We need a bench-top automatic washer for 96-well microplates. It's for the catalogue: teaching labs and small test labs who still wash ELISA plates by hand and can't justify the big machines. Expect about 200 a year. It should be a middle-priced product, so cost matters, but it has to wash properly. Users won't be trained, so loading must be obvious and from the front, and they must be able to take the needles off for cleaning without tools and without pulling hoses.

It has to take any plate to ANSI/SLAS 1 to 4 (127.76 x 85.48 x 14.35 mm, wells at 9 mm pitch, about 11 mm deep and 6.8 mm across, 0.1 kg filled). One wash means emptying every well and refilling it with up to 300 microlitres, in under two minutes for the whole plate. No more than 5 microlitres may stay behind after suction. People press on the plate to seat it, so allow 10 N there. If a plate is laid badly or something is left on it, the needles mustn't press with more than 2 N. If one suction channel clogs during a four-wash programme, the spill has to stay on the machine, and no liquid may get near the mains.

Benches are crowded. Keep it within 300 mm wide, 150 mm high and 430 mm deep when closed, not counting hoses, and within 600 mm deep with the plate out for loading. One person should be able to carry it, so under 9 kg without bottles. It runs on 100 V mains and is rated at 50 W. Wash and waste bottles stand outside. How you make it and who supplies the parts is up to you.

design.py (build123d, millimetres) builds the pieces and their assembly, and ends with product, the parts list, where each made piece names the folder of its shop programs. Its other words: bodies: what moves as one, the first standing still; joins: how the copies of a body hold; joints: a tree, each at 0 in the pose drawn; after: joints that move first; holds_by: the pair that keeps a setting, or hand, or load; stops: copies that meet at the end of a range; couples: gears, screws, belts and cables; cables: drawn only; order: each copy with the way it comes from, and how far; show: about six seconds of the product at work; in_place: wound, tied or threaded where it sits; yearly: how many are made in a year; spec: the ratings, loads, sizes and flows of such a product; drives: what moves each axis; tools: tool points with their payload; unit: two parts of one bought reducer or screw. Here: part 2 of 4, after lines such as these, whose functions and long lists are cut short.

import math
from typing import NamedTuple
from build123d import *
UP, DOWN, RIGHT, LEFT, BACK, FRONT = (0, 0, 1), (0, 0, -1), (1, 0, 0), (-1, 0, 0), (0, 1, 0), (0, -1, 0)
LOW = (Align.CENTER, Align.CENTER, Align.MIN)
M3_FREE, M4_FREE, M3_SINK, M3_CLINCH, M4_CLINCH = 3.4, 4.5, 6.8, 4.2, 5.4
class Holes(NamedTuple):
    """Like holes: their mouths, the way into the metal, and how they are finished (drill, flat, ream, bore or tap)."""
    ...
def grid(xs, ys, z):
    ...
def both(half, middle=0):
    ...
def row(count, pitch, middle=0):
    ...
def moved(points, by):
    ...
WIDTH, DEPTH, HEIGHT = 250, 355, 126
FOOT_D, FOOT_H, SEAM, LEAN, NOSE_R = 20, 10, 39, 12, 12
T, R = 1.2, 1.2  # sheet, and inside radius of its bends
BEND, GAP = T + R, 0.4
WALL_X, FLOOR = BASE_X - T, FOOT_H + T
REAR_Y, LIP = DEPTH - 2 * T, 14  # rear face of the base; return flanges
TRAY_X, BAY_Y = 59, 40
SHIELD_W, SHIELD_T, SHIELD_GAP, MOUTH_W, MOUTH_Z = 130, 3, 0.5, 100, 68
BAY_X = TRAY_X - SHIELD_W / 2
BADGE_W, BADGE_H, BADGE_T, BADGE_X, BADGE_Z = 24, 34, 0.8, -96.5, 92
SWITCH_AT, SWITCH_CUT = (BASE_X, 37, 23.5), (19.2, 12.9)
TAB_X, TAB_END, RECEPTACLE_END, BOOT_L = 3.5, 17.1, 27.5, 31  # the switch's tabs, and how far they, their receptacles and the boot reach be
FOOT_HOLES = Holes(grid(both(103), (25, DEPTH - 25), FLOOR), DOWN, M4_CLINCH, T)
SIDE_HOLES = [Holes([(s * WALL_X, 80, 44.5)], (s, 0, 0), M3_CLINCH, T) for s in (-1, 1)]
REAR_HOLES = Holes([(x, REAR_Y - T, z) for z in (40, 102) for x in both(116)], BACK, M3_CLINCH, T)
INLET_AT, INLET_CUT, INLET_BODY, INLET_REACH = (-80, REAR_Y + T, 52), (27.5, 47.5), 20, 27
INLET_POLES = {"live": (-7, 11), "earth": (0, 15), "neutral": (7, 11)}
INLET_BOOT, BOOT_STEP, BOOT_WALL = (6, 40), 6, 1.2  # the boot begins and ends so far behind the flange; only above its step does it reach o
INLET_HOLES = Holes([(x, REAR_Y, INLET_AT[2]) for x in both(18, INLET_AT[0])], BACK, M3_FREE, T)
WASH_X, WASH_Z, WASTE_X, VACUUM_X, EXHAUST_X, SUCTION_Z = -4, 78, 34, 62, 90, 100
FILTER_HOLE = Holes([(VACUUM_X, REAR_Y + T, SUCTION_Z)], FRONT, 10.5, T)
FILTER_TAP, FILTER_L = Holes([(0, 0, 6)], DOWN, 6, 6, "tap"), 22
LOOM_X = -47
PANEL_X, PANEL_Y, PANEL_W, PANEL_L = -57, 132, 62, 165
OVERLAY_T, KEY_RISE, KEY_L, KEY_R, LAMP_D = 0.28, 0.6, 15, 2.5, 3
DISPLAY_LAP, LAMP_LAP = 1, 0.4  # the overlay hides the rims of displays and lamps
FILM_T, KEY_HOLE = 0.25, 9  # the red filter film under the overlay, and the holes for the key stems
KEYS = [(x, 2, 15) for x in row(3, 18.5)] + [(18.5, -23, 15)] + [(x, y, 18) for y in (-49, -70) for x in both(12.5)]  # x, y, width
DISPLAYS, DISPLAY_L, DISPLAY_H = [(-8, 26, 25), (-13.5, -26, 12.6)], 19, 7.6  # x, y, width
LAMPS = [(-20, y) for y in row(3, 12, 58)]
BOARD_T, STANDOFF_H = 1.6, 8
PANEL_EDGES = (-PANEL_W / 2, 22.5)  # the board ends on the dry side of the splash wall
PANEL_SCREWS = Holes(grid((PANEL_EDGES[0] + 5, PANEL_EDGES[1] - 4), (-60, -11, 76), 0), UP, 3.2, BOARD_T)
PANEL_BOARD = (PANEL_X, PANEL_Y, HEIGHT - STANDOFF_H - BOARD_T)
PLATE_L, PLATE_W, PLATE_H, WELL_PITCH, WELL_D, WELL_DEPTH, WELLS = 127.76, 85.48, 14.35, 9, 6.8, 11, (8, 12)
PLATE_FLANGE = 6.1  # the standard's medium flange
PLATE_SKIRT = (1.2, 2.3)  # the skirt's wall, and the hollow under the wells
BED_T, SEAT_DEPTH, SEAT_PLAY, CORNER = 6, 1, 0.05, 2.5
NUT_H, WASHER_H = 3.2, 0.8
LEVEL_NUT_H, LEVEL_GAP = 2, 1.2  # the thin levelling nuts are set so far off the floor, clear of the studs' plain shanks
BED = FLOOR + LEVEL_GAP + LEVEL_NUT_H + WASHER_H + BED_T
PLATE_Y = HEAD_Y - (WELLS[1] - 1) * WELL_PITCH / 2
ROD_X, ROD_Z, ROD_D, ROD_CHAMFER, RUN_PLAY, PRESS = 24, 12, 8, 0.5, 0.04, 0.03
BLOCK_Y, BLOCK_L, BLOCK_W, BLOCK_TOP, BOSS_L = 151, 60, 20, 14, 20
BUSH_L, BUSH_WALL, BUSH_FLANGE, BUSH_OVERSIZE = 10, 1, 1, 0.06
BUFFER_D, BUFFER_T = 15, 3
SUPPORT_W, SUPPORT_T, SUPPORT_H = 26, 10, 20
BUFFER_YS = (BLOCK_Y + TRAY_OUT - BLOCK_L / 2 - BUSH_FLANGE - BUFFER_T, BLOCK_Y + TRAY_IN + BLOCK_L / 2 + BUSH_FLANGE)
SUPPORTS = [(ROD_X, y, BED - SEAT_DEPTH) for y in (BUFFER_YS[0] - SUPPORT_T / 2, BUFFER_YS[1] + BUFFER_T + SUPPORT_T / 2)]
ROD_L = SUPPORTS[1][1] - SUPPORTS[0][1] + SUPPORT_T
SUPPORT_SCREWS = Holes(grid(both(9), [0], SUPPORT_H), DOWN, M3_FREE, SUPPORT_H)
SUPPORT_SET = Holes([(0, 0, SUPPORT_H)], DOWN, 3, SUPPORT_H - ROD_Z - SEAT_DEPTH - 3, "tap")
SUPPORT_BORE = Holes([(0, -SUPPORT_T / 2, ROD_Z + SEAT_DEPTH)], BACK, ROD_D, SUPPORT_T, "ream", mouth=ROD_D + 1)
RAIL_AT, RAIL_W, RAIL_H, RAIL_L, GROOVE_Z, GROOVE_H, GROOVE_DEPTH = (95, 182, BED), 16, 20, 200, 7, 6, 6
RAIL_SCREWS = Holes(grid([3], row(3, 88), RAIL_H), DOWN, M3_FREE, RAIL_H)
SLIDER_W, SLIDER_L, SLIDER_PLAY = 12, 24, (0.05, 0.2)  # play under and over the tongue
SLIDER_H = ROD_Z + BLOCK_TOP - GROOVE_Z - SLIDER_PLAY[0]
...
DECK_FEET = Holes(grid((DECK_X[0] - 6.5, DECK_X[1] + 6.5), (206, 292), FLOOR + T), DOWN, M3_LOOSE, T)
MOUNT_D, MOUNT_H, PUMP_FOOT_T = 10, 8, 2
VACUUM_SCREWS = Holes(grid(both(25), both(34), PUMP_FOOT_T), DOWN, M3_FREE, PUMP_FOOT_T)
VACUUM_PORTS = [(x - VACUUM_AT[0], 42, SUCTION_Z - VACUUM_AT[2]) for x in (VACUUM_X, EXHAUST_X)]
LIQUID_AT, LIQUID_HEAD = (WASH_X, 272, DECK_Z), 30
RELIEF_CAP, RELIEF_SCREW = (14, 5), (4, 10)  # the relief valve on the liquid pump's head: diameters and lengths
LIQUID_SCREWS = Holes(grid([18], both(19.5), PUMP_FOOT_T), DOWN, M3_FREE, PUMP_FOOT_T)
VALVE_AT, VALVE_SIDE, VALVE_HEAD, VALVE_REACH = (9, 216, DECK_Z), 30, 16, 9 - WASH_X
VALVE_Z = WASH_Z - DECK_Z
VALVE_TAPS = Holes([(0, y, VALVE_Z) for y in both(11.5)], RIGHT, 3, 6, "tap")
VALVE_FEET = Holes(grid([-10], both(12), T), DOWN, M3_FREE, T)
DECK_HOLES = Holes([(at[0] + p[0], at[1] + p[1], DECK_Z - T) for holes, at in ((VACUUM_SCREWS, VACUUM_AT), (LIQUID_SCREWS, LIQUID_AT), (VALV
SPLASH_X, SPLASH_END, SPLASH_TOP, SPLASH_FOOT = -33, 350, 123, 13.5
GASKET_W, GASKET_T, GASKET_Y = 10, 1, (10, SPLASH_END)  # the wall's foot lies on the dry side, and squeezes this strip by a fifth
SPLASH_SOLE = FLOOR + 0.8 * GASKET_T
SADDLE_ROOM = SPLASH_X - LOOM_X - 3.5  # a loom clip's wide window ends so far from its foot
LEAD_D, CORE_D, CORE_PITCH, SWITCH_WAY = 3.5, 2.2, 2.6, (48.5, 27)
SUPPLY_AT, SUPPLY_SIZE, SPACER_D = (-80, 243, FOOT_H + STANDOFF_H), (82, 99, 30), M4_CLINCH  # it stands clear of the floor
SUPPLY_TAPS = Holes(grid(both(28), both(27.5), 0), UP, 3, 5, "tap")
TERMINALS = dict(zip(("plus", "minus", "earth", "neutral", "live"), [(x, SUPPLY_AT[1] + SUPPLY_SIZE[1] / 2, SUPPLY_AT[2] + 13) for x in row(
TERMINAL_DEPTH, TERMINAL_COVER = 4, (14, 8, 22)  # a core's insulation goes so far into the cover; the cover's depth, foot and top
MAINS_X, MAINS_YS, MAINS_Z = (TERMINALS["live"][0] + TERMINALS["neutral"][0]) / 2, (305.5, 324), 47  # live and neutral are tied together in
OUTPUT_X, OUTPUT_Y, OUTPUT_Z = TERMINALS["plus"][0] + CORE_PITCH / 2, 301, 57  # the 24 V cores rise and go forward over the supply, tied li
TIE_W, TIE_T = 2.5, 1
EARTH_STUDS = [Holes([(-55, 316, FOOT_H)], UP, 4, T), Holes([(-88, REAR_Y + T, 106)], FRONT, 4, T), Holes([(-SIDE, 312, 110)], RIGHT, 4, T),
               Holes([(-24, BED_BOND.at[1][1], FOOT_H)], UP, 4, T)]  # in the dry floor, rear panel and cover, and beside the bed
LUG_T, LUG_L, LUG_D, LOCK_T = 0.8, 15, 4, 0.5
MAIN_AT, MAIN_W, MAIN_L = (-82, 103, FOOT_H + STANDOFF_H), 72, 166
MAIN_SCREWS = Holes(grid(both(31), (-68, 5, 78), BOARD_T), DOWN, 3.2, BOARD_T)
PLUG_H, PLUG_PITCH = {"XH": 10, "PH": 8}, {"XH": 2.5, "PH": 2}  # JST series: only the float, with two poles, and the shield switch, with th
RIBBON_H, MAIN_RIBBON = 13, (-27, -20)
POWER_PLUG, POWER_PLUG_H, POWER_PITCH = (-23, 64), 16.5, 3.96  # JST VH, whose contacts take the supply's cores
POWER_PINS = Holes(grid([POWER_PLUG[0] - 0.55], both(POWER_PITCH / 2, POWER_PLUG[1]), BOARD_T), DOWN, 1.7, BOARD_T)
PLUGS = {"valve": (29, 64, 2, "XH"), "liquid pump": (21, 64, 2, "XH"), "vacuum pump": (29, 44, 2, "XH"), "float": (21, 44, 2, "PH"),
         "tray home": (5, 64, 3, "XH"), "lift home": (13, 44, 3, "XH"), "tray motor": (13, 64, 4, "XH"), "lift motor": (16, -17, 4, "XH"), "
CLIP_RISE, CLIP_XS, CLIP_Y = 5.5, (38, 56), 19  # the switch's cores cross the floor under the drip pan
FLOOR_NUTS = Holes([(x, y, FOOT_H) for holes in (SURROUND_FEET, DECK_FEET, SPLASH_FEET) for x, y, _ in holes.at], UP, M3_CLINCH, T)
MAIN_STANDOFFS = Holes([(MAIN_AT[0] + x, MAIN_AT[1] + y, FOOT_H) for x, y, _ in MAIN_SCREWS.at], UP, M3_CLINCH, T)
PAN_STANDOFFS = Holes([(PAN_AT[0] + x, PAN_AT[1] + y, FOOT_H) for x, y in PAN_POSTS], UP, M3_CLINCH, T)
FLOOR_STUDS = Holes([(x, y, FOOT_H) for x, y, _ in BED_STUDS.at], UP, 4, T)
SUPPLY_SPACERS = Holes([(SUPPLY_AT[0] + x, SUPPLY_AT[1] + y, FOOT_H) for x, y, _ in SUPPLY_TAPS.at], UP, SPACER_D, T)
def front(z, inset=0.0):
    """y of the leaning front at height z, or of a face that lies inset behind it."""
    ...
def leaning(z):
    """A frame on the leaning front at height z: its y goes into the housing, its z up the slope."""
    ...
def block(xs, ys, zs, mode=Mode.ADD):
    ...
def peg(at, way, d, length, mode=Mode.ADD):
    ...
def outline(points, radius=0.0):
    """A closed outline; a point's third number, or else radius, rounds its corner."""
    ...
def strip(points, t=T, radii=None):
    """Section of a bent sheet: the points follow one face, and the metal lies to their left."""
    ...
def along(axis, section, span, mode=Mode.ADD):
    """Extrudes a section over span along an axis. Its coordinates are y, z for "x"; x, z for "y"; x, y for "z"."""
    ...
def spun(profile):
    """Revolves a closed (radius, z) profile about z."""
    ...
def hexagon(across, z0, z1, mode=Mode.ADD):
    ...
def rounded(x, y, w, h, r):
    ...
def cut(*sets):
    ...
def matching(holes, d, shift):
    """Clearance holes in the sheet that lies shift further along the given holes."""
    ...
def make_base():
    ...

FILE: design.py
def make_shield():
    low = SEAM + 0.5
    with BuildPart() as shield:
        along("x", strip([(BAY_Y - 0.5, HEIGHT), (front(HEIGHT), HEIGHT), (front(low), low)], SHIELD_T, [NOSE_R - SHIELD_T]), both(SHIELD_W / 2, TRAY_X))
        face = Plane((TRAY_X, front(MOUTH_Z), MOUTH_Z), x_dir=RIGHT, z_dir=Vector(FRONT).rotate(Axis.X, -LEAN))
        extrude(face * rounded(0, -MOUTH_Z / 2, MOUTH_W, MOUTH_Z, 3), SHIELD_T + 1, both=True, mode=Mode.SUBTRACT)
        SHIELD_PINS.cut()
    return shield.part


def make_badge():
    with BuildPart() as badge:
        along("z", rounded(0, 0, BADGE_W, BADGE_H, 1), (0, BADGE_T))
    return badge.part


def key_pads(z, mode=Mode.ADD):
    """The embossed keys, standing on level z."""
    for x, y, w in KEYS:
        extrude(Pos(0, 0, z) * rounded(x, y, w, KEY_L, KEY_R), KEY_RISE, taper=50, mode=mode)


def make_overlay():
    with BuildPart() as overlay:
        along("z", rounded(0, 0, PANEL_W, PANEL_L, 1), (0, OVERLAY_T))
        key_pads(OVERLAY_T)
        key_pads(0, Mode.SUBTRACT)
        for x, y, w in DISPLAYS:
            along("z", rounded(x, y, w - 2 * DISPLAY_LAP, DISPLAY_L - 2 * DISPLAY_LAP, 1), (0, OVERLAY_T), Mode.SUBTRACT)
        Holes([(x, y, 0) for x, y in LAMPS], UP, LAMP_D - 2 * LAMP_LAP, OVERLAY_T).cut()
    return overlay.part


def make_filter_film():  # laminated to the overlay, it is whole under every window, so that the two shut the panel against spills
    with BuildPart() as film:
        along("z", rounded(0, 0, PANEL_W, PANEL_L, 1), (0, FILM_T))
        Holes([(x, y, 0) for x, y, _ in KEYS], UP, KEY_HOLE, FILM_T).cut()
    return film.part


def pan_face(inset, rim, basin=PAN_BASIN, depth=PAN_DEPTH, draft=PAN_DRAFT):
    """All that lies above the underside of the drip pan, or of a like formed piece, or above a face inset from it."""
    with BuildPart() as body:
        extrude(Pos(0, 0, inset) * rounded(0, 0, basin[0] - 2 * inset, basin[1] - 2 * inset, 9 - inset), -depth, taper=draft)
        fillet(body.faces().sort_by(Axis.Z)[0].edges(), 3.5 - inset)
        block(both(rim[0] / 2), both(rim[1] / 2), (inset, inset + 2 * PAN_T))
        fillet(body.faces().filter_by(Plane.XY).sort_by(Axis.Z)[1].inner_wires()[0].edges(), 1.5 + inset)
    return body.part


def make_drip_pan():
    with BuildPart() as pan:
        add(pan_face(0, PAN_RIM))
        add(pan_face(PAN_T, [size + 2 for size in PAN_RIM]), mode=Mode.SUBTRACT)
    return pan.part


def make_vent_hood():
    shape = (HOOD_BASIN, HOOD_DEPTH, HOOD_DRAFT)
    with BuildPart() as hood:
        add(pan_face(0, HOOD_RIM, *shape))
        add(pan_face(PAN_T, [size + 2 for size in HOOD_RIM], *shape), mode=Mode.SUBTRACT)
        block(both(HOOD_RIM[0]), (-HOOD_RIM[1], 0), (-HOOD_DEPTH - 1, PAN_T + 1), Mode.SUBTRACT)
    return hood.part


def make_pump_deck():
    (x0, x1), top = DECK_X, DECK_Z
    with BuildPart() as deck:
        along("y", strip([(x0 - DECK_FOOT, FLOOR), (x0 + T, FLOOR), (x0 + T, top - T), (x1 - T, top - T), (x1 - T, FLOOR), (x1 + DECK_FOOT, FLOOR)]), DECK_Y)
        cut(DECK_FEET, DECK_HOLES)
    return deck.part


def make_valve_bracket():
    with BuildPart() as bracket:
        along("y", strip([(-16, 0), (0, 0), (0, VALVE_Z + VALVE_SIDE / 2)]), both(VALVE_SIDE / 2 + 2))
        peg((0, 0, VALVE_Z), LEFT, VALVE_HEAD + 0.4, T, Mode.SUBTRACT)
        cut(VALVE_FEET, matching(VALVE_TAPS, M3_FREE, -T))
    return bracket.part


def make_main_board():
    with BuildPart() as board:
        block(both(MAIN_W / 2), both(MAIN_L / 2), (0, BOARD_T))
        cut(MAIN_SCREWS, POWER_PINS)
    return board.part


def make_panel_board():
    with BuildPart() as board:
        block(PANEL_EDGES, both(PANEL_L / 2), (0, BOARD_T))
        PANEL_SCREWS.cut()
    return board.part


# Tray axis


def oblong(xs, ys, r):
    return rounded(sum(xs) / 2, sum(ys) / 2, abs(xs[1] - xs[0]), ys[1] - ys[0], r)


def strap_groove(x, run):
    return oblong(both(STRAP_GROOVE[0] / 2, x), run, CORNER)


def make_mechanism_base():
    with BuildPart() as bed:
        along("z", outline(BED_OUTLINE, 6), (-BED_T, 0))
        for x, y, w, h in BED_SEATS:
            along("z", rounded(x, y, w + 2 * SEAT_PLAY, h + 2 * SEAT_PLAY, CORNER + SEAT_PLAY), (-SEAT_DEPTH, 0), Mode.SUBTRACT)
        along("z", strap_groove(STRAP_X, STRAP_RUNS[1]), (-STRAP_GROOVE[1], 0), Mode.SUBTRACT)
        cut(BED_STUDS, BED_TAPS, BED_SEAT_TAPS, BED_BOND, BED_POST)
    return bed.part


def plate_pocket():
    return rounded(0, PLATE_Y, POCKET_W, POCKET_L, POCKET_R)


def trough_seat():
    return rounded(0, TROUGH_Y, TROUGH_L + 0.3, TROUGH_W + 0.3, 3.2)


def make_tray():
    with BuildPart() as tray:
        along("z", rounded(0, (TRAY_FRONT + TRAY_BACK) / 2, TRAY_W, TRAY_BACK - TRAY_FRONT, 1.5), (0, TRAY_T))
        chamfer(tray.faces().sort_by(Axis.Z)[-1].edges(), TRAY_EDGE)
        along("z", plate_pocket(), (TRAY_T - POCKET_DEPTH, TRAY_T), Mode.SUBTRACT)
        extrude(Pos(0, 0, TRAY_T - LEAD_IN_H) * plate_pocket(), LEAD_IN_H, taper=-LEAD_IN_ANGLE, mode=Mode.SUBTRACT)
        for xs, ys in SUMPS:
            along("z", oblong(xs, ys, SUMP_R), (TRAY_T - POCKET_DEPTH - SUMP_DEPTH, TRAY_T), Mode.SUBTRACT)
        along("z", strap_groove(STRAP_X - TRAY_X, STRAP_RUNS[0]), (0, STRAP_GROOVE[1]), Mode.SUBTRACT)
        along("z", trough_seat(), (TRAY_T - TROUGH_SEAT, TRAY_T), Mode.SUBTRACT)
        cut(TRAY_SCREWS, TRAY_DOWELS, TRAY_DOWELS.far_end(), TRAY_FLAG_TAPS, TRAY_TROUGH_TAPS, TRAY_STRAP_TAPS, TRAY_BOND, TRAY_ACCESS)
    return tray.part


def make_strap_clamp():
    with BuildPart() as clamp:
        along("z", rounded(0, 0, *STRAP_CLAMP[:2], 2), (0, STRAP_CLAMP[2]))
        STRAP_SCREWS.cut()
    return clamp.part


def make_trough():
    with BuildPart() as trough:
        along("z", rounded(0, 0, TROUGH_L, TROUGH_W, 3.2), (0, TROUGH_H))
        along("z", rounded(0, 0, *TROUGH_ROOM[:2], 3.5), (TROUGH_H - TROUGH_ROOM[2], TROUGH_H), Mode.SUBTRACT)
        block(both(SPILLWAY[0] / 2), (-TROUGH_W / 2, 0), (TROUGH_H - SPILLWAY[1], TROUGH_H), Mode.SUBTRACT)
        TROUGH_SCREWS.cut()
    return trough.part


def make_tray_rod():
    with BuildPart() as rod:
        Cylinder((ROD_D - RUN_PLAY) / 2, ROD_L, align=LOW)
        chamfer(rod.edges().filter_by(GeomType.CIRCLE), ROD_CHAMFER)
    return rod.part


def make_rod_support():
    with BuildPart() as support:
        along("z", rounded(0, 0, SUPPORT_W, SUPPORT_T, CORNER), (0, SUPPORT_H))
        cut(SUPPORT_SCREWS, SUPPORT_SET, SUPPORT_BORE)
    return support.part


def make_buffer():
    with BuildPart() as buffer:
        Cylinder(BUFFER_D / 2, BUFFER_T, align=LOW)
        Hole(ROD_D / 2 - 0.1)
    return buffer.part


def make_guide_block():
    w, l, b = BLOCK_W / 2, BLOCK_L / 2, BOSS_L / 2
    with BuildPart() as guide:
        along("z", outline([(-w, -l), (w, -l), (w, -b, 6), (BOSS_X, -b), (BOSS_X, b), (w, b, 6), (w, l), (-w, l)], 1), (-w, BLOCK_TOP))
        cut(BLOCK_BORE, BLOCK_BORE.far_end(), BLOCK_SCREWS, BLOCK_DOWELS, BLOCK_CLAMP)
    return guide.part


def make_belt_clamp():  # its ribs lie between the belt's teeth
    with BuildPart() as clamp:
        along("z", rounded(0, 0, BLOCK_W, BOSS_L, 1), (-CLAMP_T, 0))
        block(both(CLAMP_SLOT / 2), both(BOSS_L / 2), (-BELT_T, 0), Mode.SUBTRACT)
        for y in row(CLAMP_GROOVES, BELT_PITCH):
            along("z", rounded(0, y, CLAMP_SLOT, CLAMP_GROOVE[0], 0.55), (-BELT_T - CLAMP_GROOVE[1], -BELT_T), Mode.SUBTRACT)
        CLAMP_SCREWS.cut()
    return clamp.part


def make_rail():
    with BuildPart() as rail:
        block(both(RAIL_W / 2), both(RAIL_L / 2), (0, RAIL_H))
        block((-RAIL_W / 2, GROOVE_DEPTH - RAIL_W / 2), both(RAIL_L / 2), (GROOVE_Z, GROOVE_Z + GROOVE_H), Mode.SUBTRACT)
        RAIL_SCREWS.cut()
    return rail.part


def make_slider():
    with BuildPart() as slider:
        along("z", rounded(GROOVE_DEPTH / 2, 0, SLIDER_W + GROOVE_DEPTH, SLIDER_L, 2), (-SLIDER_H, 0))
        block((SLIDER_W / 2, SLIDER_W / 2 + GROOVE_DEPTH), both(SLIDER_L / 2), (TONGUE_Z, 0), Mode.SUBTRACT)
        SLIDER_SCREWS.cut()
    return slider.part


def make_tray_flag():
    with BuildPart() as flag:
        along("y", strip([(FLAG_FOOT, T), (-T / 2, T), (-T / 2, -FLAG_DROP)]), both(FLAG_W / 2))
        FLAG_SCREWS.cut()
    return flag.part


def make_motor_bracket():  # takes a NEMA 17 face; its slots tension the belt
    t, x = BRACKET_T, BRACKET_X - BRACKET_T
    with BuildPart() as bracket:
        along("y", strip([(-BRACKET_FOOT, 0), (-x, 0), (-x, BRACKET_H - t), (x, BRACKET_H - t), (x, 0), (BRACKET_FOOT, 0)], t), both(TRAY_MOTOR / 2))
        with BuildSketch():
            with Locations(*[p[:2] for p in BRACKET_SLOTS.at]):
                SlotOverall(BRACKET_SLOT_L, M3_FREE, rotation=90)
        extrude(amount=t, mode=Mode.SUBTRACT)
        cut(Holes([(0, 0, BRACKET_H)], DOWN, PILOT_D + 0.3, t), Holes(moved(TRAY_MOTOR_TAPS.at, (0, 0, BRACKET_H)), DOWN, M3_FREE, t))
    return bracket.part


def make_idler_post():  # 684 bearings and a DIN 6799 clip fit it
    with BuildPart() as post:
        spun([(0, POST_SPIGOT[0][1]), *POST_SPIGOT, *POST_PIN, (0, POST_PIN[-1][1])])
        peg((0, 0, POST_GROOVE), UP, POST_COLLAR, CLIP_W, Mode.SUBTRACT)
        peg((0, 0, POST_GROOVE), UP, CLIP_D, CLIP_W)
    return post.part


def make_idler_wheel():  # the belt's teeth ride on its plain rim, which the slots of the motor bracket allow for
    with BuildPart() as wheel:
        spun(WHEEL_PROFILE)
    return wheel.part


# Head axis


def make_lift_stand():  # takes a NEMA 14 face
    with BuildPart() as stand:
        along("z", rounded(0, 0, STAND_W, STAND_L, CORNER), (0, STAND_H))
        block(both(STAND_W), both(STAND_SPAN / 2), (0, STAND_H - STAND_SHELF), Mode.SUBTRACT)
        cut(STAND_PILOT, STAND_MOTOR, STAND_RODS, STAND_SCREWS, STAND_RECESS)
    return stand.part


def make_lift_rod():
    with BuildPart() as rod:
        Cylinder((LIFT_ROD_D - RUN_PLAY) / 2, LIFT_ROD_L, align=LOW)
        Cylinder((LIFT_ROD_D + PRESS) / 2, LIFT_ROD_SEAT, align=LOW)
        ends = rod.edges().filter_by(GeomType.CIRCLE).sort_by(Axis.Z)
        chamfer([ends[0], ends[-1]], ROD_CHAMFER)
        LIFT_ROD_TAP.cut()
    return rod.part


def make_stop_collar():
    with BuildPart() as collar:
        Cylinder(COLLAR_D / 2, COLLAR_H, align=LOW)
        COLLAR_HOLE.cut()
    return collar.part


def make_carriage():
    with BuildPart() as carriage:
        along("z", rounded(0, 0, CARRIAGE_W, CARRIAGE_L, 1), (0, CARRIAGE_H))
        cut(CARRIAGE_BORES, CARRIAGE_BORES.far_end(), CARRIAGE_RECESS, CARRIAGE_NUT)
        cut(CARRIAGE_NUT_TAPS, CARRIAGE_ARM_TAPS, CARRIAGE_DOWELS, CARRIAGE_FLAG_TAPS)
    return carriage.part


def make_lift_flag():
    with BuildPart() as flag:
        along("x", outline(VANE_OUTLINE, 1), (CARRIAGE_W / 2, CARRIAGE_W / 2 + T))
        matching(CARRIAGE_FLAG_TAPS, M3_FREE, -T).cut()
    return flag.part

def make_top_plate():
    with BuildPart() as plate:
        along("z", outline(CROWN_OUTLINE, 3), (0, CROWN_T))
        cut(CROWN_SCREWS, CROWN_TAPS)
    return plate.part


def head_bar(drop):
    return rounded(0, (HEAD_H - drop) / 2, BACKING_L, HEAD_H + drop, 2)


def make_arm():
    half, under = ARM_NOTCH[0] / 2, ARM_NOTCH[1]
    notches = [p for x, _, z in CARRIER_PORTS.at for p in ((x + half, HEAD_H), (x + half, z - under, half - 0.5), (x - half, z - under, half - 0.5), (x - half, HEAD_H))]
    with BuildPart() as arm:
        along("y", outline([(ARM_ROOT, -ARM_DROP), (BACKING_L / 2, -ARM_DROP), (BACKING_L / 2, HEAD_H), *notches, (ARM_ROOT, HEAD_H)], 2), (ARM_Y, ARM_Y + ARM_T))
        cut(ARM_SCREWS, ARM_DOWELS, ARM_DOWELS.far_end(), ARM_HANGERS)
    return arm.part


def float_slot(side):
    """The room in which a shoulder screw runs; the carrier hangs by its upper end."""
    r = (HANGER_D + FLOAT_PLAY) / 2
    top, foot = HANGER_Z - FLOAT_PLAY / 2, HANGER_Z - FLOAT + FLOAT_PLAY / 2
    with BuildSketch(mode=Mode.PRIVATE) as slot:
        Polygon((side * HANGER_X, top), (side * HANGER_X, foot), (side * (HANGER_X - FLOAT_FLARE), foot), align=None)
        offset(amount=r)
    return slot.sketch


def make_head_carrier():
    with BuildPart() as carrier:
        along("y", head_bar(CARRIER_DROP), (BACKING_Y, ARM_Y))
        for side, x in zip((-1, 1), CHANNEL_XS):
            block(both(CHANNEL_W / 2, x), (BACKING_Y, BACKING_Y + CHANNEL_DEPTH), (-CARRIER_DROP, HEAD_H), Mode.SUBTRACT)
            along("y", float_slot(side), (BACKING_Y, ARM_Y), Mode.SUBTRACT)
        cut(CARRIER_DOWELS, CARRIER_INSERTS, CARRIER_PORTS)
    return carrier.part


def hose_port(neck, ridge):
    with BuildPart() as port:
        spun([(PORT_BORE / 2, PORT_TIP), *port_profile(neck, ridge), (PORT_BORE / 2, SPIGOT_L)])
        for d, start, end in port_grooves(neck):
            with BuildSketch(Plane.XY.offset(start)):
                Circle(SPIGOT_D)
                Circle(d / 2, mode=Mode.SUBTRACT)
            extrude(amount=end - start, mode=Mode.SUBTRACT)
    return port.part


def make_head_port():
    return hose_port(*WASH_BARB)


def make_waste_port():
    return hose_port(*WASTE_BARB)


def make_head_plate():
    with BuildPart() as plate:
        along("y", head_bar(ARM_DROP), (HEAD_W / 2, BACKING_Y))
        cut(BACKING_SCREWS, BACKING_PORTS, BACKING_THUMBS, BACKING_DOWELS)
    return plate.part


def make_manifold():
    with BuildPart() as manifold:
        along("z", rounded(0, 0, HEAD_L, HEAD_W, 1), (0, HEAD_H))
        for y, z, d, _ in (SUCTION_BORE, SUPPLY_BORE):
            peg((-HEAD_L / 2, y, z), RIGHT, d, HEAD_L, Mode.SUBTRACT)
        cut(*PLUG_TAPS, SUCTION_HOLES, DISPENSE_HOLES, PORT_SOCKETS, *PORT_WAYS, HEAD_TAPS)
    return manifold.part


def needle(d, wall, length, out, slant=0):
    with BuildPart() as tube:
        peg((0, 0, -out), UP, d, length)
        peg((0, 0, -out), UP, d - 2 * wall, length, Mode.SUBTRACT)
        if slant:
            split(bisect_by=Plane((0, -d / 2, -out), z_dir=Vector(UP).rotate(Axis.X, slant)))
    return tube.part


def make_suction_needle():
    return needle(*SUCTION_NEEDLE, TIP_SLANT)


def make_dispense_needle():
    return needle(*DISPENSE_NEEDLE)


def make_thumb_screw():
    with BuildPart() as screw:
        spun([(0, -THUMB_THREAD), *THUMB_PROFILE, (0, THUMB_PROFILE[-1][1])])
        peg((0, 0, 0), DOWN, THUMB_D, THUMB_RELIEF[1], Mode.SUBTRACT)
        peg((0, 0, 0), DOWN, *THUMB_RELIEF)
    return screw.part


# Standard parts


def make_cap_screw(length):
    with BuildPart() as screw:
        spun([(0, -length), (1.15, -length), (1.5, 0.35 - length), (1.5, 0), (2.75, 0), (2.75, 2.7), (2.5, 3), (0, 3)])
        hexagon(2.5, 1.4, 3, Mode.SUBTRACT)
    return screw.part


def make_pan_screw(length, d=3):
    r, h = {3: (2.8, 2.4), 4: (4, 3.1)}[d]
    with BuildPart() as screw:
        spun([(0, -length), (d / 2 - 0.4, -length), (d / 2, 0.4 - length), (d / 2, 0), (r, 0), (r, 0.45 * h), (0.6 * r, h), (0, h)])
        for a, b in ((d / 2, 0.3), (0.3, d / 2)):
            block(both(a), both(b), (h / 2, h), Mode.SUBTRACT)
    return screw.part


def make_flat_screw(length):
    with BuildPart() as screw:
        spun([(0, -length), (1.2, -length), (1.5, 0.3 - length), (1.5, -1.86), (3.36, 0), (0, 0)])
        hexagon(2, -1.3, 0, Mode.SUBTRACT)
    return screw.part


def make_set_screw(length):
    with BuildPart() as screw:
        spun([(0, -length), (1.15, -length), (1.5, 0.35 - length), (1.5, 0), (0, 0)])
        hexagon(1.5, -1.5, 0, Mode.SUBTRACT)
    return screw.part


def make_nut(d, across, height):
    with BuildPart() as nut:
        hexagon(across, 0, height)
        Hole(d / 2)
    return nut.part


def make_lock_nut():
    with BuildPart() as nut:
        hexagon(5.5, 0, 2.4)
        with Locations((0, 0, 2.4)):
            Cone(2.6, 2.2, 1.6, align=LOW)
        Hole(1.5)
    return nut.part


def make_ring(bore, d, height):
    with BuildPart() as ring:
        Cylinder(d / 2, height, align=LOW)
        if bore:
            Hole(bore / 2)
    return ring.part


def make_clinch_nut(d):
    shank, body, height = {3: (M3_CLINCH, 6.3, 1.5), 4: (M4_CLINCH, 7.9, 2)}[d]
    with BuildPart() as nut:
        spun([(d / 2, -0.9), (shank / 2, -0.9), (shank / 2, 0), (body / 2, 0), (body / 2, height), (d / 2, height)])
    return nut.part


def make_spacer():
    with BuildPart() as spacer:
        spun([(1.6, 0.1), (SPACER_D / 2, 0.1), (SPACER_D / 2, T), (4, T), (4, STANDOFF_H), (1.6, STANDOFF_H)])
    return spacer.part


def make_shoulder_screw():
    (d, h), r = HANGER_HEAD, HANGER_D / 2
    with BuildPart() as screw:
        spun([(0, -HANGER_THREAD), (1.15, -HANGER_THREAD), (1.5, 0.35 - HANGER_THREAD), (1.5, 0), (r, 0), (r, HANGER_L), (d / 2, HANGER_L), (d / 2, HANGER_L + h), (0, HANGER_L + h)])
        hexagon(2, HANGER_L + 1, HANGER_L + h, Mode.SUBTRACT)
    return screw.part


def make_insert():
    with BuildPart() as insert:
        peg((0, 0, 0), DOWN, INSERT_D, INSERT_L)
        Hole(THUMB_M / 2)
    return insert.part


def make_o_ring():
    with BuildPart() as ring:
        Torus((RING_BORE + RING_CORD) / 2, RING_CORD / 2)
    return ring.part


def make_dowel(length=8):
    with BuildPart() as dowel:
        Cylinder(1.5, length, align=LOW)
        chamfer(dowel.edges().filter_by(GeomType.CIRCLE), 0.3)
    return dowel.part


def make_clip():
    with BuildPart() as clip:
        Cylinder(3.5, 0.6, align=LOW)
        Hole(CLIP_D / 2)
        block((0, 4), both(1.35), (0, 0.6), Mode.SUBTRACT)
    return clip.part


def make_foot():
    with BuildPart() as foot:
        spun([(2.1, 0), (2.1, -4), (4.5, -4), (4.5, -FOOT_H), (FOOT_D / 2 - 1, -FOOT_H, 1), (FOOT_D / 2, 0)])
    return foot.part


def make_switch():
    with BuildPart() as switch:
        block(both(9.5), both(6.35), (-11, 0))
        block(both(10.5), both(7.5), (0, 2))
        along("y", outline([(-8, 2), (8, 2), (8.3, 5.1), (0, 3.1), (-7.8, 2.3)]), both(5))
        for x in both(TAB_X):
            block(both(0.4, x), both(2.4), (-TAB_END, -11))
    return switch.part


# Bought units


def make_microplate():
    with BuildPart() as plate:
        along("z", rounded(0, 0, PLATE_W, PLATE_L, 3.2), (0, PLATE_FLANGE))
        along("z", rounded(0, 0, PLATE_W - 3.5, PLATE_L - 3.5, 1.5), (PLATE_FLANGE, PLATE_H))
        with BuildSketch(Plane.XY.offset(PLATE_H)):
            with GridLocations(WELL_PITCH, WELL_PITCH, *WELLS):
                Circle(WELL_D / 2)
        extrude(amount=-WELL_DEPTH, mode=Mode.SUBTRACT)
        along("z", rounded(0, 0, PLATE_W - 2 * PLATE_SKIRT[0], PLATE_L - 2 * PLATE_SKIRT[0], 2), (0, PLATE_SKIRT[1]), Mode.SUBTRACT)
    return plate.part


def make_bush(bore):
    outside, flange = (bore + BUSH_OVERSIZE) / 2 + BUSH_WALL, {6: 12, 8: 15}[bore] / 2
    with BuildPart() as bush:
        spun([(bore / 2, BUSH_FLANGE), (bore / 2, BUSH_FLANGE - BUSH_L), (outside - 0.3, BUSH_FLANGE - BUSH_L), (outside, 1.5 - BUSH_L), (outside, 0), (flange, 0), (flange, BUSH_FLANGE)])
    return bush.part


def make_stepper(side, length, shaft, taps):
    with BuildPart() as motor:
        for z0, z1, corner in ((0, 7, 3), (7, length - 8, 5), (length - 8, length, 3)):
            a, b = side / 2, side / 2 - corner
            along("z", outline([(b, -a), (a, -b), (a, b), (b, a), (-b, a), (-a, b), (-a, -b), (-b, -a)]), (-z1, -z0))
        peg((0, 0, 0), UP, PILOT_D - 0.05, 2)
        peg((0, 0, 2), DOWN, shaft + 0.05, length - 1, Mode.SUBTRACT)
        taps.cut()
    return motor.part


def make_tray_shaft():
    with BuildPart() as shaft:
        peg((0, 0, SHAFT_L), DOWN, SHAFT_D, SHAFT_L + TRAY_MOTOR_L - 3)
        block((SHAFT_FLAT, 3), both(3), (5, SHAFT_L), Mode.SUBTRACT)
    return shaft.part


def make_lift_screw():
    with BuildPart() as screw:
        peg((0, 0, SCREW_L), DOWN, SCREW_D, SCREW_L + LIFT_MOTOR_L - 3)
        chamfer(screw.edges().sort_by(Axis.Z)[-1], 1)
    return screw.part


def make_lift_nut():
    with BuildPart() as nut:
        spun([(SCREW_D / 2, -LIFT_NUT_L), (LIFT_NUT_D / 2, -LIFT_NUT_L), (LIFT_NUT_D / 2, 0), (LIFT_NUT_FLANGE / 2, 0), (LIFT_NUT_FLANGE / 2, LIFT_NUT_T), (SCREW_D / 2, LIFT_NUT_T)])
        LIFT_NUT_SCREWS.cut()
    return nut.part


def make_pulley():
    half, rim, bore = PULLEY_FACE / 2, PULLEY_RIM / 2, SHAFT_D / 2
    with BuildPart() as pulley:
        spun([(bore, -half - PULLEY_HUB), (rim, -half - PULLEY_HUB), (rim, -half), (PULLEY_D / 2, -half), (PULLEY_D / 2, half), (rim, half), (rim, half + 1.1), (bore, half + 1.1)])
        with BuildSketch():
            with PolarLocations(PULLEY_D / 2 - 0.15, TEETH):
                Circle(0.6)
        extrude(amount=half, both=True, mode=Mode.SUBTRACT)
        cut(*[holes._replace(depth=rim) for holes in PULLEY_SETS])
    return pulley.part


def make_belt():  # its teeth are left off
    with BuildPart() as belt:
        with BuildSketch():
            with Locations((0, (MOTOR_Y - IDLER_Y) / 2)):
                SlotCenterToCenter(MOTOR_Y - IDLER_Y, PULLEY_D + 2 * BELT_T, rotation=90)
                SlotCenterToCenter(MOTOR_Y - IDLER_Y, PULLEY_D, rotation=90, mode=Mode.SUBTRACT)
        extrude(amount=BELT_W / 2, both=True)
    return belt.part


def make_home_switch():
    with BuildPart() as switch:
        along("z", rounded(0, 0, 24.5, 6.3, 3), (0, SENSOR_EAR))
        block(both(6), both(3.15), (0, SENSOR_H))
        block(both(1.6), both(4), (2.8, SENSOR_H), Mode.SUBTRACT)
        SENSOR_SCREWS.cut()
    return switch.part


def make_shield_switch():
    with BuildPart() as switch:
        block(both(REED_W / 2), both(REED_W / 2), (0, REED_L))
    return switch.part


def barb(at, way, d=4.4, length=10):
    """A hose nipple with its ridge."""
    peg(at, way, d, length)
    with Locations(Plane(Vector(at) + Vector(way) * (length - 4), z_dir=way)):
        Cone(d / 2 + 0.4, d / 2 - 0.2, 4, align=LOW)


def make_bore_plug(d):
    with BuildPart() as plug:
        spun([(0, -4), (d / 2, -4), (d / 2, 0), (d / 2 + 1.5, 0), (d / 2 + 1.5, 3), (0, 3)])
        hexagon(3, 1, 3, Mode.SUBTRACT)
    return plug.part


def make_fitting():
    with BuildPart() as fitting:
        peg((0, 0, 0), DOWN, 8, 8)
        hexagon(12, 0, 4)
        barb((0, 0, 4), UP)
        barb((0, 0, -8), DOWN)
        Hole(1.5)
    return fitting.part


def make_filter_port():
    with BuildPart() as port:
        peg((0, 0, 0), DOWN, 10, 8)
        hexagon(14, 0, FILTER_TAP.depth)
        barb((0, 0, -8), DOWN)
        Hole(1.5)
        FILTER_TAP.cut()
    return port.part


def make_socket():
    with BuildPart() as socket:
        spun([(0, -13), (3.25, -13), (3.25, -8), (4, -8), (4, 0), (5, 0), (5, 2), (2.8, 2), (2.8, -7), (0, -7)])
    return socket.part


def make_inlet():
    with BuildPart() as inlet:
        along("z", outline([(-22, -4), (-15, -25), (15, -25), (22, -4), (22, 4), (15, 25), (-15, 25), (-22, 4)], 2), (0, 3))
        along("z", rounded(0, 0, INLET_CUT[0] - 0.4, INLET_CUT[1] - 0.4, 2), (-INLET_BODY, 0))
        along("z", outline([(-12, 5), (12, 5), (12, 17), (7.5, 21.5), (-7.5, 21.5), (-12, 17)]), (-14, 3), Mode.SUBTRACT)  # IEC 60320 C14
        block(both(11), (-6, 2), (3, 4))  # fuse drawer
        along("y", outline([(-8, 3), (8, 3), (8, 6), (0, 4), (-8, 3.3)]), (-20, -10))  # mains switch
        for x, y in INLET_POLES.values():
            block(both(1, x), both(2, y), (-14, -1))
            block(both(2.4, x), both(0.4, y), (-INLET_REACH, -INLET_BODY))
        Holes([(p[0] - INLET_AT[0], 0, 0) for p in INLET_HOLES.at], UP, M3_FREE, 3).cut()
    return inlet.part


def make_inlet_boot():
    (w, h), (start, end) = [size - 0.6 for size in INLET_CUT], INLET_BOOT  # stretched over the inlet's body
    with BuildPart() as boot:
        for wall, mode in ((BOOT_WALL, Mode.ADD), (0, Mode.SUBTRACT)):
            along("z", rounded(0, 0, w + 2 * wall, h + 2 * wall, 2 + wall), (-INLET_BODY - 1 - wall, -start), mode)
            along("z", oblong(both(w / 2 + wall), (BOOT_STEP - wall, h / 2 + wall), 2 + wall), (BOOT_WALL - wall - end, -INLET_BODY), mode)
        Holes([(x, y, -end) for x, y in INLET_POLES.values()], UP, CORE_D, BOOT_WALL).cut()
    return boot.part


def make_supply():
    (w, l, h), (depth, foot, top) = SUPPLY_SIZE, TERMINAL_COVER
    mouths = moved(TERMINALS.values(), -Vector(SUPPLY_AT))
    with BuildPart() as supply:
        block(both(w / 2), both(l / 2), (0, h))
        block(both(w / 2 - 1), (l / 2 - depth, l / 2), (foot, h), Mode.SUBTRACT)
        block((mouths[0][0] - 5.5, mouths[-1][0] + 5.5), (l / 2 - depth, l / 2), (foot, top))
        Holes(mouths, FRONT, CORE_D + 0.2, TERMINAL_DEPTH).cut()
        Holes([(x, l / 2 - depth / 2, top) for x, _, _ in mouths], DOWN, 4, 5).cut()  # a driver reaches the screws
        with BuildSketch(Plane.XY.offset(h)):
            with Locations((0, -7)), GridLocations(24, 9, 3, 8):
                SlotOverall(20, 3)
        extrude(amount=-1, mode=Mode.SUBTRACT)
        SUPPLY_TAPS.cut()
    return supply.part


def make_vacuum_pump():
    with BuildPart() as pump:
        along("z", rounded(0, 0, 60, 80, 4), (0, PUMP_FOOT_T))
        along("z", rounded(0, 22, 40, 40, 4), (PUMP_FOOT_T, 50))
        peg((0, 2, 22), FRONT, 38, 48)
        for port in VACUUM_PORTS:
            barb(port, BACK)
        VACUUM_SCREWS.cut()
    return pump.part


def make_filter():
    with BuildPart() as housing:
        spun([(0, -5), (3, -5), (3, 0), (5, 0), (5, 3), (12.5, 5), (12.5, 9), (4, FILTER_L - 10), (0, FILTER_L - 10)])
        barb((0, 0, FILTER_L - 10), UP)
        Hole(1.5)
    return housing.part


def make_liquid_pump():
    with BuildPart() as pump:
        along("z", rounded(6, 0, 34, 48, 3), (0, PUMP_FOOT_T))
        along("x", rounded(0, VALVE_Z - 0.5, LIQUID_HEAD, 31, 3), both(12))
        peg((12, 0, VALVE_Z), RIGHT, 27, 34)
        for size in (RELIEF_CAP, RELIEF_SCREW):
            peg((-12, 0, VALVE_Z), LEFT, *size)
        for way in (FRONT, BACK):
            barb((0, LIQUID_HEAD / 2 * way[1], VALVE_Z), way, 4)
        peg((0, -25, VALVE_Z), BACK, 2.5, 50, Mode.SUBTRACT)
        LIQUID_SCREWS.cut()
    return pump.part


def make_pinch_valve():
    with BuildPart() as valve:
        along("x", rounded(0, VALVE_Z, VALVE_SIDE, VALVE_SIDE, 2), (0, 34))
        peg((0, 0, VALVE_Z), LEFT, VALVE_HEAD, VALVE_REACH + 7)
        block(both(2.6, -VALVE_REACH), both(VALVE_HEAD), (VALVE_Z - 2.6, VALVE_Z + VALVE_HEAD), Mode.SUBTRACT)
        VALVE_TAPS.cut()
    return valve.part


def make_mount():
    with BuildPart() as mount:
        spun([(0, -6), (1.5, -6), (1.5, 0), (MOUNT_D / 2, 0), (MOUNT_D / 2, MOUNT_H), (1.5, MOUNT_H), (1.5, MOUNT_H - 5), (0, MOUNT_H - 5)])
    return mount.part


def make_grommet(bore, hole, count=1):
    groove, rim = hole / 2, hole / 2 + 1.5
    with BuildPart() as grommet:
        spun([(0, 1.5), (0, -T - 1.5), (rim, -T - 1.5), (rim, -T), (groove, -T), (groove, 0), (rim, 0), (rim, 1.5)])
        Holes(grid(row(count, CORE_PITCH), [0], 1.5), DOWN, bore, T + 3).cut()
    return grommet.part


def sealant(section):
    """A bead that fills the corner between the base and one end of the splash wall's foot."""
    with BuildPart() as bead:
        along("x", outline(section), (SPLASH_X + T - SPLASH_FOOT, SPLASH_X + T))
    return bead.part


def make_front_sealant():
    top = SPLASH_SOLE + BEND
    return sealant([(front(FLOOR, T), FLOOR, R), (GASKET_Y[0], FLOOR), (GASKET_Y[0], top), (front(top, T), top)])


def make_rear_sealant():
    return sealant([(SPLASH_END, FLOOR), (REAR_Y - T, FLOOR, R), (REAR_Y - T, FOOT_H + LIP / 2), (SPLASH_END, FOOT_H + LIP / 2)])


def make_switch_boot():
    with BuildPart() as boot:
        block(both(10.5), both(7.35), (-BOOT_L, -T))
        block(both(9.3), both(6.15), (1 - BOOT_L, -T), Mode.SUBTRACT)  # stretched over the switch
        Holes(grid(both(TAB_X), [0], -BOOT_L), UP, CORE_D, 1).cut()
    return boot.part


def make_receptacle():
    with BuildPart() as receptacle:
        block(both(1.7), both(3.3), (-TAB_END - 2, -11.3))
        peg((0, 0, -TAB_END - 2), DOWN, 3.4, RECEPTACLE_END - TAB_END - 2)
        block(both(0.38), both(2.4), (-TAB_END - 0.5, -11.3), Mode.SUBTRACT)  # sprung open by the tab
        peg((0, 0, -TAB_END), DOWN, CORE_D, RECEPTACLE_END - TAB_END, Mode.SUBTRACT)
    return receptacle.part


def make_cable_clip():
    with BuildPart() as clip:
        block(both(8), both(8), (0, 1.5))
        block(both(3), both(5.5), (0, CLIP_RISE + 4))
        block(both(4), both(4), both(2.5, CLIP_RISE), Mode.SUBTRACT)
    return clip.part


def make_loom_clip():
    rise = SPLASH_X - LOOM_X
    with BuildPart() as clip:
        block(both(SADDLE_L / 2), both(11), (0, 1.5))
        block(both(3), both(9.5), (0, rise + 3.5))
        block(both(4), both(8), both(LEAD_D / 2 + 0.1, rise), Mode.SUBTRACT)
        block(both(4), both(8), (1.5, SADDLE_ROOM), Mode.SUBTRACT)
    return clip.part


def make_cable_tie():
    with BuildPart() as tie:
        with BuildSketch():
            SlotCenterToCenter(CORE_PITCH, CORE_D + 2 * TIE_T)
            with Locations((0, CORE_D / 2 + 2)):
                Rectangle(4, 3)
            SlotCenterToCenter(CORE_PITCH, CORE_D, mode=Mode.SUBTRACT)
        extrude(amount=TIE_W / 2, both=True)
    return tie.part


def make_hose_clamp(bore):
    with BuildPart() as clamp:
        Cylinder(bore / 2 + 0.5, CLAMP_BAND, align=LOW)
        block(both(1.5), (0, bore / 2 + 2.2), (0, CLAMP_BAND))
        Hole(bore / 2)
    return clamp.part


def make_ring_terminal():
    with BuildPart() as terminal:
        Cylinder(4.5, LUG_T, align=LOW)
        block((-9, 0), both(LUG_D / 2), (0, LUG_T))
        peg((-LUG_L, 0, LUG_D / 2), RIGHT, LUG_D, 7)
        Hole(2.15)
    return terminal.part


def make_plug(poles):
    with BuildPart() as plug:
        block(both(2.9), both((poles + 1) * PLUG_PITCH["XH"] / 2), (0, 7))
        block(both(2), both(poles * PLUG_PITCH["XH"] / 2 + 0.4), (7, PLUG_H["XH"]))
    return plug.part


def make_small_plug(poles):
    with BuildPart() as plug:
        block(both(2.25), both(poles * PLUG_PITCH["PH"] / 2 + 0.95), (0, 6))
        block(both(2.25), both(poles * PLUG_PITCH["PH"] / 2 + 0.9), (6, PLUG_H["PH"]))
    return plug.part


def make_power_plug():
    with BuildPart() as plug:
        block(both(4.25), both(POWER_PITCH), (0, 11))
        block(both(2.9), both(POWER_PITCH), (11, POWER_PLUG_H))
    return plug.part


def make_ribbon_plug():
    with BuildPart() as plug:
        block(both(4.5), both(12.7), (0, 9))
        block(both(3), both(11.2), (9, RIBBON_H))
    return plug.part


def make_key_switch():
    with BuildPart() as key:
        block(both(3), both(3), (0, 3.5))
        peg((0, 0, 3.5), UP, 3.5, 5)
    return key.part


def make_display(width):
    with BuildPart() as display:
        block(both(width / 2), both(DISPLAY_L / 2), (0, DISPLAY_H))
        with BuildSketch(Plane.XY.offset(DISPLAY_H)):
            with GridLocations(12.7, 0, round(width / 12.7), 1):
                with GridLocations(0, 6.5, 1, 3):
                    Rectangle(5, 1.2)
                with GridLocations(6.8, 6.5, 2, 2):
                    Rectangle(1.2, 5)
        extrude(amount=-0.3, mode=Mode.SUBTRACT)
    return display.part


def make_lamp():
    with BuildPart() as lamp:
        spun([(0, 0), (2, 0), (2, 4), (LAMP_D / 2, 4), (LAMP_D / 2, DISPLAY_H), (0, DISPLAY_H)])
    return lamp.part


def facing(at, way, x=None):
    """The place at a point whose z looks along way."""
    return Plane(at, z_dir=way, x_dir=x).location


def plugs(poles, series="XH"):
    return [Pos(MAIN_AT[0] + x, MAIN_AT[1] + y, MAIN_AT[2] + BOARD_T) for x, y, *kind in PLUGS.values() if kind == [poles, series]]


def on_panel(x, y, *_):
    return Pos(PANEL_X + x, PANEL_Y + y, PANEL_BOARD[2] + BOARD_T)


def earth_stacks():
    """Places of the terminals, lock washers and nuts on the earth studs."""
    lugs, locks, nuts = [], [], []
    for seat, layers in zip(EARTH_SEATS, LUG_TURNS):
        for turns in layers:
            lugs += [seat * Pos(0, 0, k * LUG_T) * Rot(0, 0, turn) for k, turn in enumerate(turns)]
            locks.append(seat * Pos(0, 0, len(turns) * LUG_T))
            nuts.append(locks[-1] * Pos(0, 0, LOCK_T))
            seat = nuts[-1] * Pos(0, 0, NUT_H)
    return lugs, locks, nuts


TRAY_MOTOR_AT = facing((BELT_X, MOTOR_Y, BED + BRACKET_H), DOWN, RIGHT)
LIFT_MOTOR_AT = Pos(LIFT_X, LIFT_Y, STAND_TOP - STAND_SHELF)
LIFT_NUT_AT = (LIFT_X, LIFT_Y, CARRIAGE_AT[2] + NUT_SEAT)
IDLER_AT, PULLEY_AT = (BELT_X, IDLER_Y, BED), (BELT_X, MOTOR_Y, BED + ROD_Z)
TROUGH_AT = (TRAY_X, TROUGH_Y, TRAY_AT[2] + TRAY_T - TROUGH_SEAT)
FILTER_AT = FILTER_HOLE.seats(out=FILTER_TAP.depth)[0]
POWER_AT = facing(SWITCH_AT, RIGHT, BACK)
INLET_PLACE = facing(INLET_AT, BACK, LEFT)
PUMP_CLAMPS = [facing((WASH_X, LIQUID_AT[1] + (LIQUID_HEAD / 2 + CLAMP_SET) * way[1], WASH_Z), way, x) for way, x in ((FRONT, RIGHT), (BACK, LEFT))]
HEAD_CLAMPS = [facing(Vector(HEAD_AT) + Vector(p) + Vector(0, CARRIER_T + CLAMP_SET, 0), BACK, LEFT) for p in CARRIER_PORTS.at]
STRAP_CLAMPS = [facing((STRAP_X, y, z), way, RIGHT) for y, z, way in zip(STRAP_CLAMP_YS, (TRAY_AT[2], BED), (DOWN, UP))]
TIES = [facing((MAINS_X, MAINS_YS[0] + 2, TERMINALS["live"][2]), FRONT, RIGHT), facing((MAINS_X, sum(MAINS_YS) / 2, MAINS_Z), FRONT, RIGHT),
        facing((OUTPUT_X, OUTPUT_Y, OUTPUT_Z - 10), UP, RIGHT), facing((OUTPUT_X, SUPPLY_AT[1], OUTPUT_Z), FRONT, RIGHT)]
LEG_MAGNETS = [leaning(TAB_Z).location * facing((x, TAB_INSET, 0), FRONT) for x in both(SEAT_X, TRAY_X)]
REED_MAGNET = leaning(REED_Z).location * facing((0, TAB_INSET, 0), FRONT)
REED_AT = leaning(REED_Z).location * facing((BAY_X + T + REED_W / 2, TAB_INSET + REED_GAP, 0), BACK, RIGHT)
EARTH_SEATS = [facing(stud.far_end().at[0], stud.way, x) for stud, x in zip(EARTH_STUDS, (FRONT, UP, BACK, FRONT))]
LUG_TURNS = [[(0, 120)], [(0,), (60, -60)], [(0,)], [(0,)]]  # the terminals under each nut of each stud: the inlet's earth has a nut of its own
BOND_SEATS = [facing((*STRAP_LUGS[0], TRAY_AT[2]), DOWN, LEFT), *[facing((x, y, BED), UP, way) for (x, y, _), way in zip(BED_BOND.at, (BACK, FRONT))]]
STUD_LUGS, STUD_LOCKS, STUD_NUTS = earth_stacks()
LUGS = STUD_LUGS + BOND_SEATS

if __name__ == "__main__":
    pan = {length: make_pan_screw(length) for length in (4, 5, 6, 8, 10, 12)}
    cap = {length: make_cap_screw(length) for length in (6, 8, 10, 14, 16, 25, 35)}
    clinch, standoff, dowel = make_clinch_nut(3), make_ring(3, M3_CLINCH, STANDOFF_H), make_dowel()
    nut, washer, gland_nut = make_nut(4, 7, NUT_H), make_ring(4.3, 9, WASHER_H), make_nut(8, 13, 4)
    home_switch, collar, ribbon_plug = make_home_switch(), make_stop_collar(), make_ribbon_plug()

    bed, lift = (0, 0, BED), (LIFT_X, LIFT_Y, CROWN)
    bearings = [Pos(BELT_X, IDLER_Y, BED + POST_SHOULDER + k * BEARING_W) for k in range(2)]
    lift_rods = STAND_RODS.seats(STAND_AT)

    def each(places, piece):
        return [place * piece for place in places]

    assembly = Compound(children=[
        Location() * make_base(),  # Base-1
        *each(FOOT_HOLES.seats(), make_clinch_nut(4)),  # Foot nut
        *each(FOOT_HOLES.seats(out=-T), make_foot()),  # Foot
        *each(FOOT_HOLES.seats(out=-T - 4, turned=True), make_pan_screw(8, 4)),  # Foot screw
        *each(FLOOR_NUTS.seats(), clinch),  # Floor nut
        *each(SIDE_HOLES[0].seats() + SIDE_HOLES[1].seats(), clinch),  # Side nut
        *each(REAR_HOLES.seats(), clinch),  # Rear nut
        *each(FLOOR_STUDS.seats(turned=True), make_ring(0, 4, 16)),  # Floor stud
        *each(MAIN_STANDOFFS.seats(turned=True), standoff),  # Main standoff
        *each(PAN_STANDOFFS.seats(turned=True), make_ring(3, M3_CLINCH, PAN_AT[2] - FOOT_H)),  # Pan standoff
        *each(SUPPLY_SPACERS.seats(turned=True), make_spacer()),  # Supply spacer
        POWER_AT * make_switch(),  # Power switch-1
        *each([POWER_AT * Pos(x, 0, 0) for x in both(TAB_X)], make_receptacle()),  # Switch receptacle
        POWER_AT * make_switch_boot(),  # Switch boot-1
        *each([Pos(x, CLIP_Y, FLOOR) for x in CLIP_XS], make_cable_clip()),  # Cable clip
        *each(BED_STUDS.seats(bed, -BED_T - WASHER_H - LEVEL_NUT_H), make_nut(4, 7, LEVEL_NUT_H)),  # Levelling nut
        *each(BED_STUDS.seats(bed, -BED_T - WASHER_H) + BED_STUDS.seats(bed), washer),  # Bed washer
        *each(BED_STUDS.seats(bed, WASHER_H), nut),  # Bed nut
        Pos(bed) * make_mechanism_base(),  # Mechanism base-1
        *each(map(Pos, SUPPORTS), make_rod_support()),  # Rod support
        *each([p for at in SUPPORTS for p in SUPPORT_SCREWS.seats(at)], cap[25]),  # Support screw
        *each([Pos(x, y, BED + ROD_Z + (ROD_D - RUN_PLAY) / 2 + 4) for x, y, _ in SUPPORTS], make_set_screw(4)),  # Rod set screw
        facing((ROD_X, SUPPORTS[0][1] - SUPPORT_T / 2, BED + ROD_Z), BACK) * make_tray_rod(),  # Tray rod-1
        *each([facing((ROD_X, y, BED + ROD_Z), BACK) for y in BUFFER_YS], make_buffer()),  # Buffer
        Pos(RAIL_AT) * make_rail(),  # Rail-1
        *each(RAIL_SCREWS.seats(RAIL_AT), cap[25]),  # Rail screw
        Pos(IDLER_AT) * make_idler_post(),  # Idler post-1
        *each(bearings, make_ring(BEARING_BORE, 5.6, BEARING_W)),  # Idler inner ring
        *each(bearings, make_ring(5.9, BEARING_D, BEARING_W)),  # Idler outer ring
        Pos(BELT_X, IDLER_Y, BED + ROD_Z - WHEEL_L / 2) * make_idler_wheel(),  # Idler wheel-1
        Pos(BELT_X, IDLER_Y, BED + POST_GROOVE + 0.05) * make_clip(),  # Idler clip-1
        Pos(BRACKET_AT) * make_motor_bracket(),  # Motor bracket-1
        *each(BRACKET_SLOTS.seats(BRACKET_AT), make_ring(3.2, 7, 0.5)),  # Bracket washer
        *each(BRACKET_SLOTS.seats(BRACKET_AT, 0.5), cap[8]),  # Bracket screw
        TRAY_MOTOR_AT * make_stepper(TRAY_MOTOR, TRAY_MOTOR_L, SHAFT_D, TRAY_MOTOR_TAPS),  # Tray motor-1
        TRAY_MOTOR_AT * make_tray_shaft(),  # Tray motor shaft-1
        *each([TRAY_MOTOR_AT * p for p in TRAY_MOTOR_TAPS.seats(out=BRACKET_T)], cap[6]),  # Tray motor screw
        Pos(PULLEY_AT) * make_pulley(),  # Pulley-1
        *each([holes.seats(PULLEY_AT, tip + 5 - PULLEY_RIM / 2)[0] for holes, tip in zip(PULLEY_SETS, (SHAFT_FLAT, SHAFT_D / 2))], make_set_screw(5)),  # Pulley set screw
        Pos(BELT_X, IDLER_Y, BED + ROD_Z) * make_belt(),  # Belt-1
        Pos(TRAY_SENSOR) * home_switch,  # Home switch-1
        facing(LIFT_SENSOR, DOWN, RIGHT) * home_switch,  # Home switch-2
        *each(SENSOR_SCREWS.seats(TRAY_SENSOR) + [facing(LIFT_SENSOR, DOWN, RIGHT) * p for p in SENSOR_SCREWS.seats()], pan[6]),  # Switch screw
        Pos(BLOCK_AT) * make_guide_block(),  # Guide block-1
        *each([facing((ROD_X, BLOCK_Y + s * BLOCK_L / 2, BED + ROD_Z), (0, s, 0)) for s in (-1, 1)], make_bush(ROD_D)),  # Tray bush
        *each(BLOCK_DOWELS.seats(BLOCK_AT, -BLOCK_DOWELS.depth), dowel),  # Block dowel
        facing(Vector(BLOCK_AT) + Vector(BOSS_X, 0, 0), LEFT, UP) * make_belt_clamp(),  # Belt clamp-1
        *each(BLOCK_CLAMP.seats(BLOCK_AT, CLAMP_T), cap[10]),  # Clamp screw
        Pos(SLIDER_AT) * make_slider(),  # Slider-1
        Pos(TRAY_AT) * make_tray(),  # Tray-1
        *each(TRAY_SCREWS.seats(TRAY_AT, -0.04), make_flat_screw(14)),  # Tray screw
        Pos(FLAG_AT) * make_tray_flag(),  # Tray flag-1
        *each(FLAG_SCREWS.seats(FLAG_AT), pan[6]),  # Tray flag screw
        *each(STRAP_CLAMPS, make_strap_clamp()),  # Strap clamp
        *each([at * p for at in STRAP_CLAMPS for p in STRAP_SCREWS.seats()], pan[8]),  # Strap screw
        Pos(TROUGH_AT) * make_trough(),  # Trough-1
        *each(TROUGH_SCREWS.seats(TROUGH_AT), cap[16]),  # Trough screw
        Pos(TRAY_X, PLATE_Y, NEST) * make_microplate(),  # Microplate-1
        Pos(STAND_AT) * make_lift_stand(),  # Lift stand-1
        *each(STAND_SCREWS.seats(STAND_AT, -STAND_RECESS.depth), cap[35]),  # Stand screw
        LIFT_MOTOR_AT * make_stepper(LIFT_MOTOR, LIFT_MOTOR_L, SCREW_D, LIFT_MOTOR_TAPS),  # Lift motor-1
        LIFT_MOTOR_AT * make_lift_screw(),  # Lift screw-1
        *each(STAND_MOTOR.seats(STAND_AT), cap[8]),  # Lift motor screw
        *each([p * Pos(0, 0, -STAND_RODS.depth) for p in lift_rods], make_lift_rod()),  # Lift rod
        *each([p * Pos(0, 0, COLLAR_H) * Rot(180, 0, 0) for p in lift_rods + [Pos(0, 0, CROWN - STAND_TOP - COLLAR_H) * p for p in lift_rods]], collar),  # Stop collar
        Pos(lift) * make_top_plate(),  # Top plate-1
        *each(CROWN_SCREWS.seats(lift), pan[8]),  # Top plate screw
        Pos(CARRIAGE_AT) * make_carriage(),  # Carriage-1
        *each(CARRIAGE_BORES.seats(CARRIAGE_AT) + CARRIAGE_BORES.far_end().seats(CARRIAGE_AT), make_bush(LIFT_ROD_D)),  # Lift bush
        Pos(LIFT_NUT_AT) * make_lift_nut(),  # Lift nut-1
        *each(LIFT_NUT_SCREWS.seats(LIFT_NUT_AT), cap[10]),  # Lift nut screw
        Pos(CARRIAGE_AT) * make_lift_flag(),  # Lift flag-1
        *each(CARRIAGE_FLAG_TAPS.seats(CARRIAGE_AT, T), pan[6]),  # Lift flag screw
        *each(CARRIAGE_DOWELS.seats(CARRIAGE_AT, -CARRIAGE_DOWELS.depth), dowel),  # Carriage dowel
        Pos(HEAD_AT) * make_arm(),  # Arm-1
        *each(ARM_SCREWS.seats(HEAD_AT), cap[14]),  # Arm screw
        *each(ARM_HANGERS.seats(HEAD_AT), make_shoulder_screw()),  # Float screw
        Pos(HEAD_AT) * make_head_carrier(),  # Head carrier-1
        *each(CARRIER_INSERTS.seats(HEAD_AT), make_insert()),  # Carrier insert
        *each(CARRIER_DOWELS.seats(HEAD_AT, HEAD_DOWEL_OUT - HEAD_DOWEL_L), make_dowel(HEAD_DOWEL_L)),  # Head dowel
        CARRIER_PORTS.seats(HEAD_AT)[0] * make_waste_port(),  # Waste port-1
        CARRIER_PORTS.seats(HEAD_AT)[1] * make_head_port(),  # Head port-1
        *each(CARRIER_PORTS.seats(HEAD_AT, RING_Z), make_o_ring()),  # Port seal
        Pos(HEAD_AT) * make_head_plate(),  # Head plate-1
        *each(BACKING_SCREWS.seats(HEAD_AT, -0.04), make_flat_screw(10)),  # Manifold screw
        Pos(HEAD_AT) * make_manifold(),  # Manifold-1
        *each(SUCTION_HOLES.seats(HEAD_AT, turned=True), make_suction_needle()),  # Suction needle
        *each(DISPENSE_HOLES.seats(HEAD_AT, turned=True), make_dispense_needle()),  # Dispense needle
        *each([p for taps in PLUG_TAPS[:2] for p in taps.seats(HEAD_AT)], make_bore_plug(SUCTION_BORE[3])),  # Suction plug
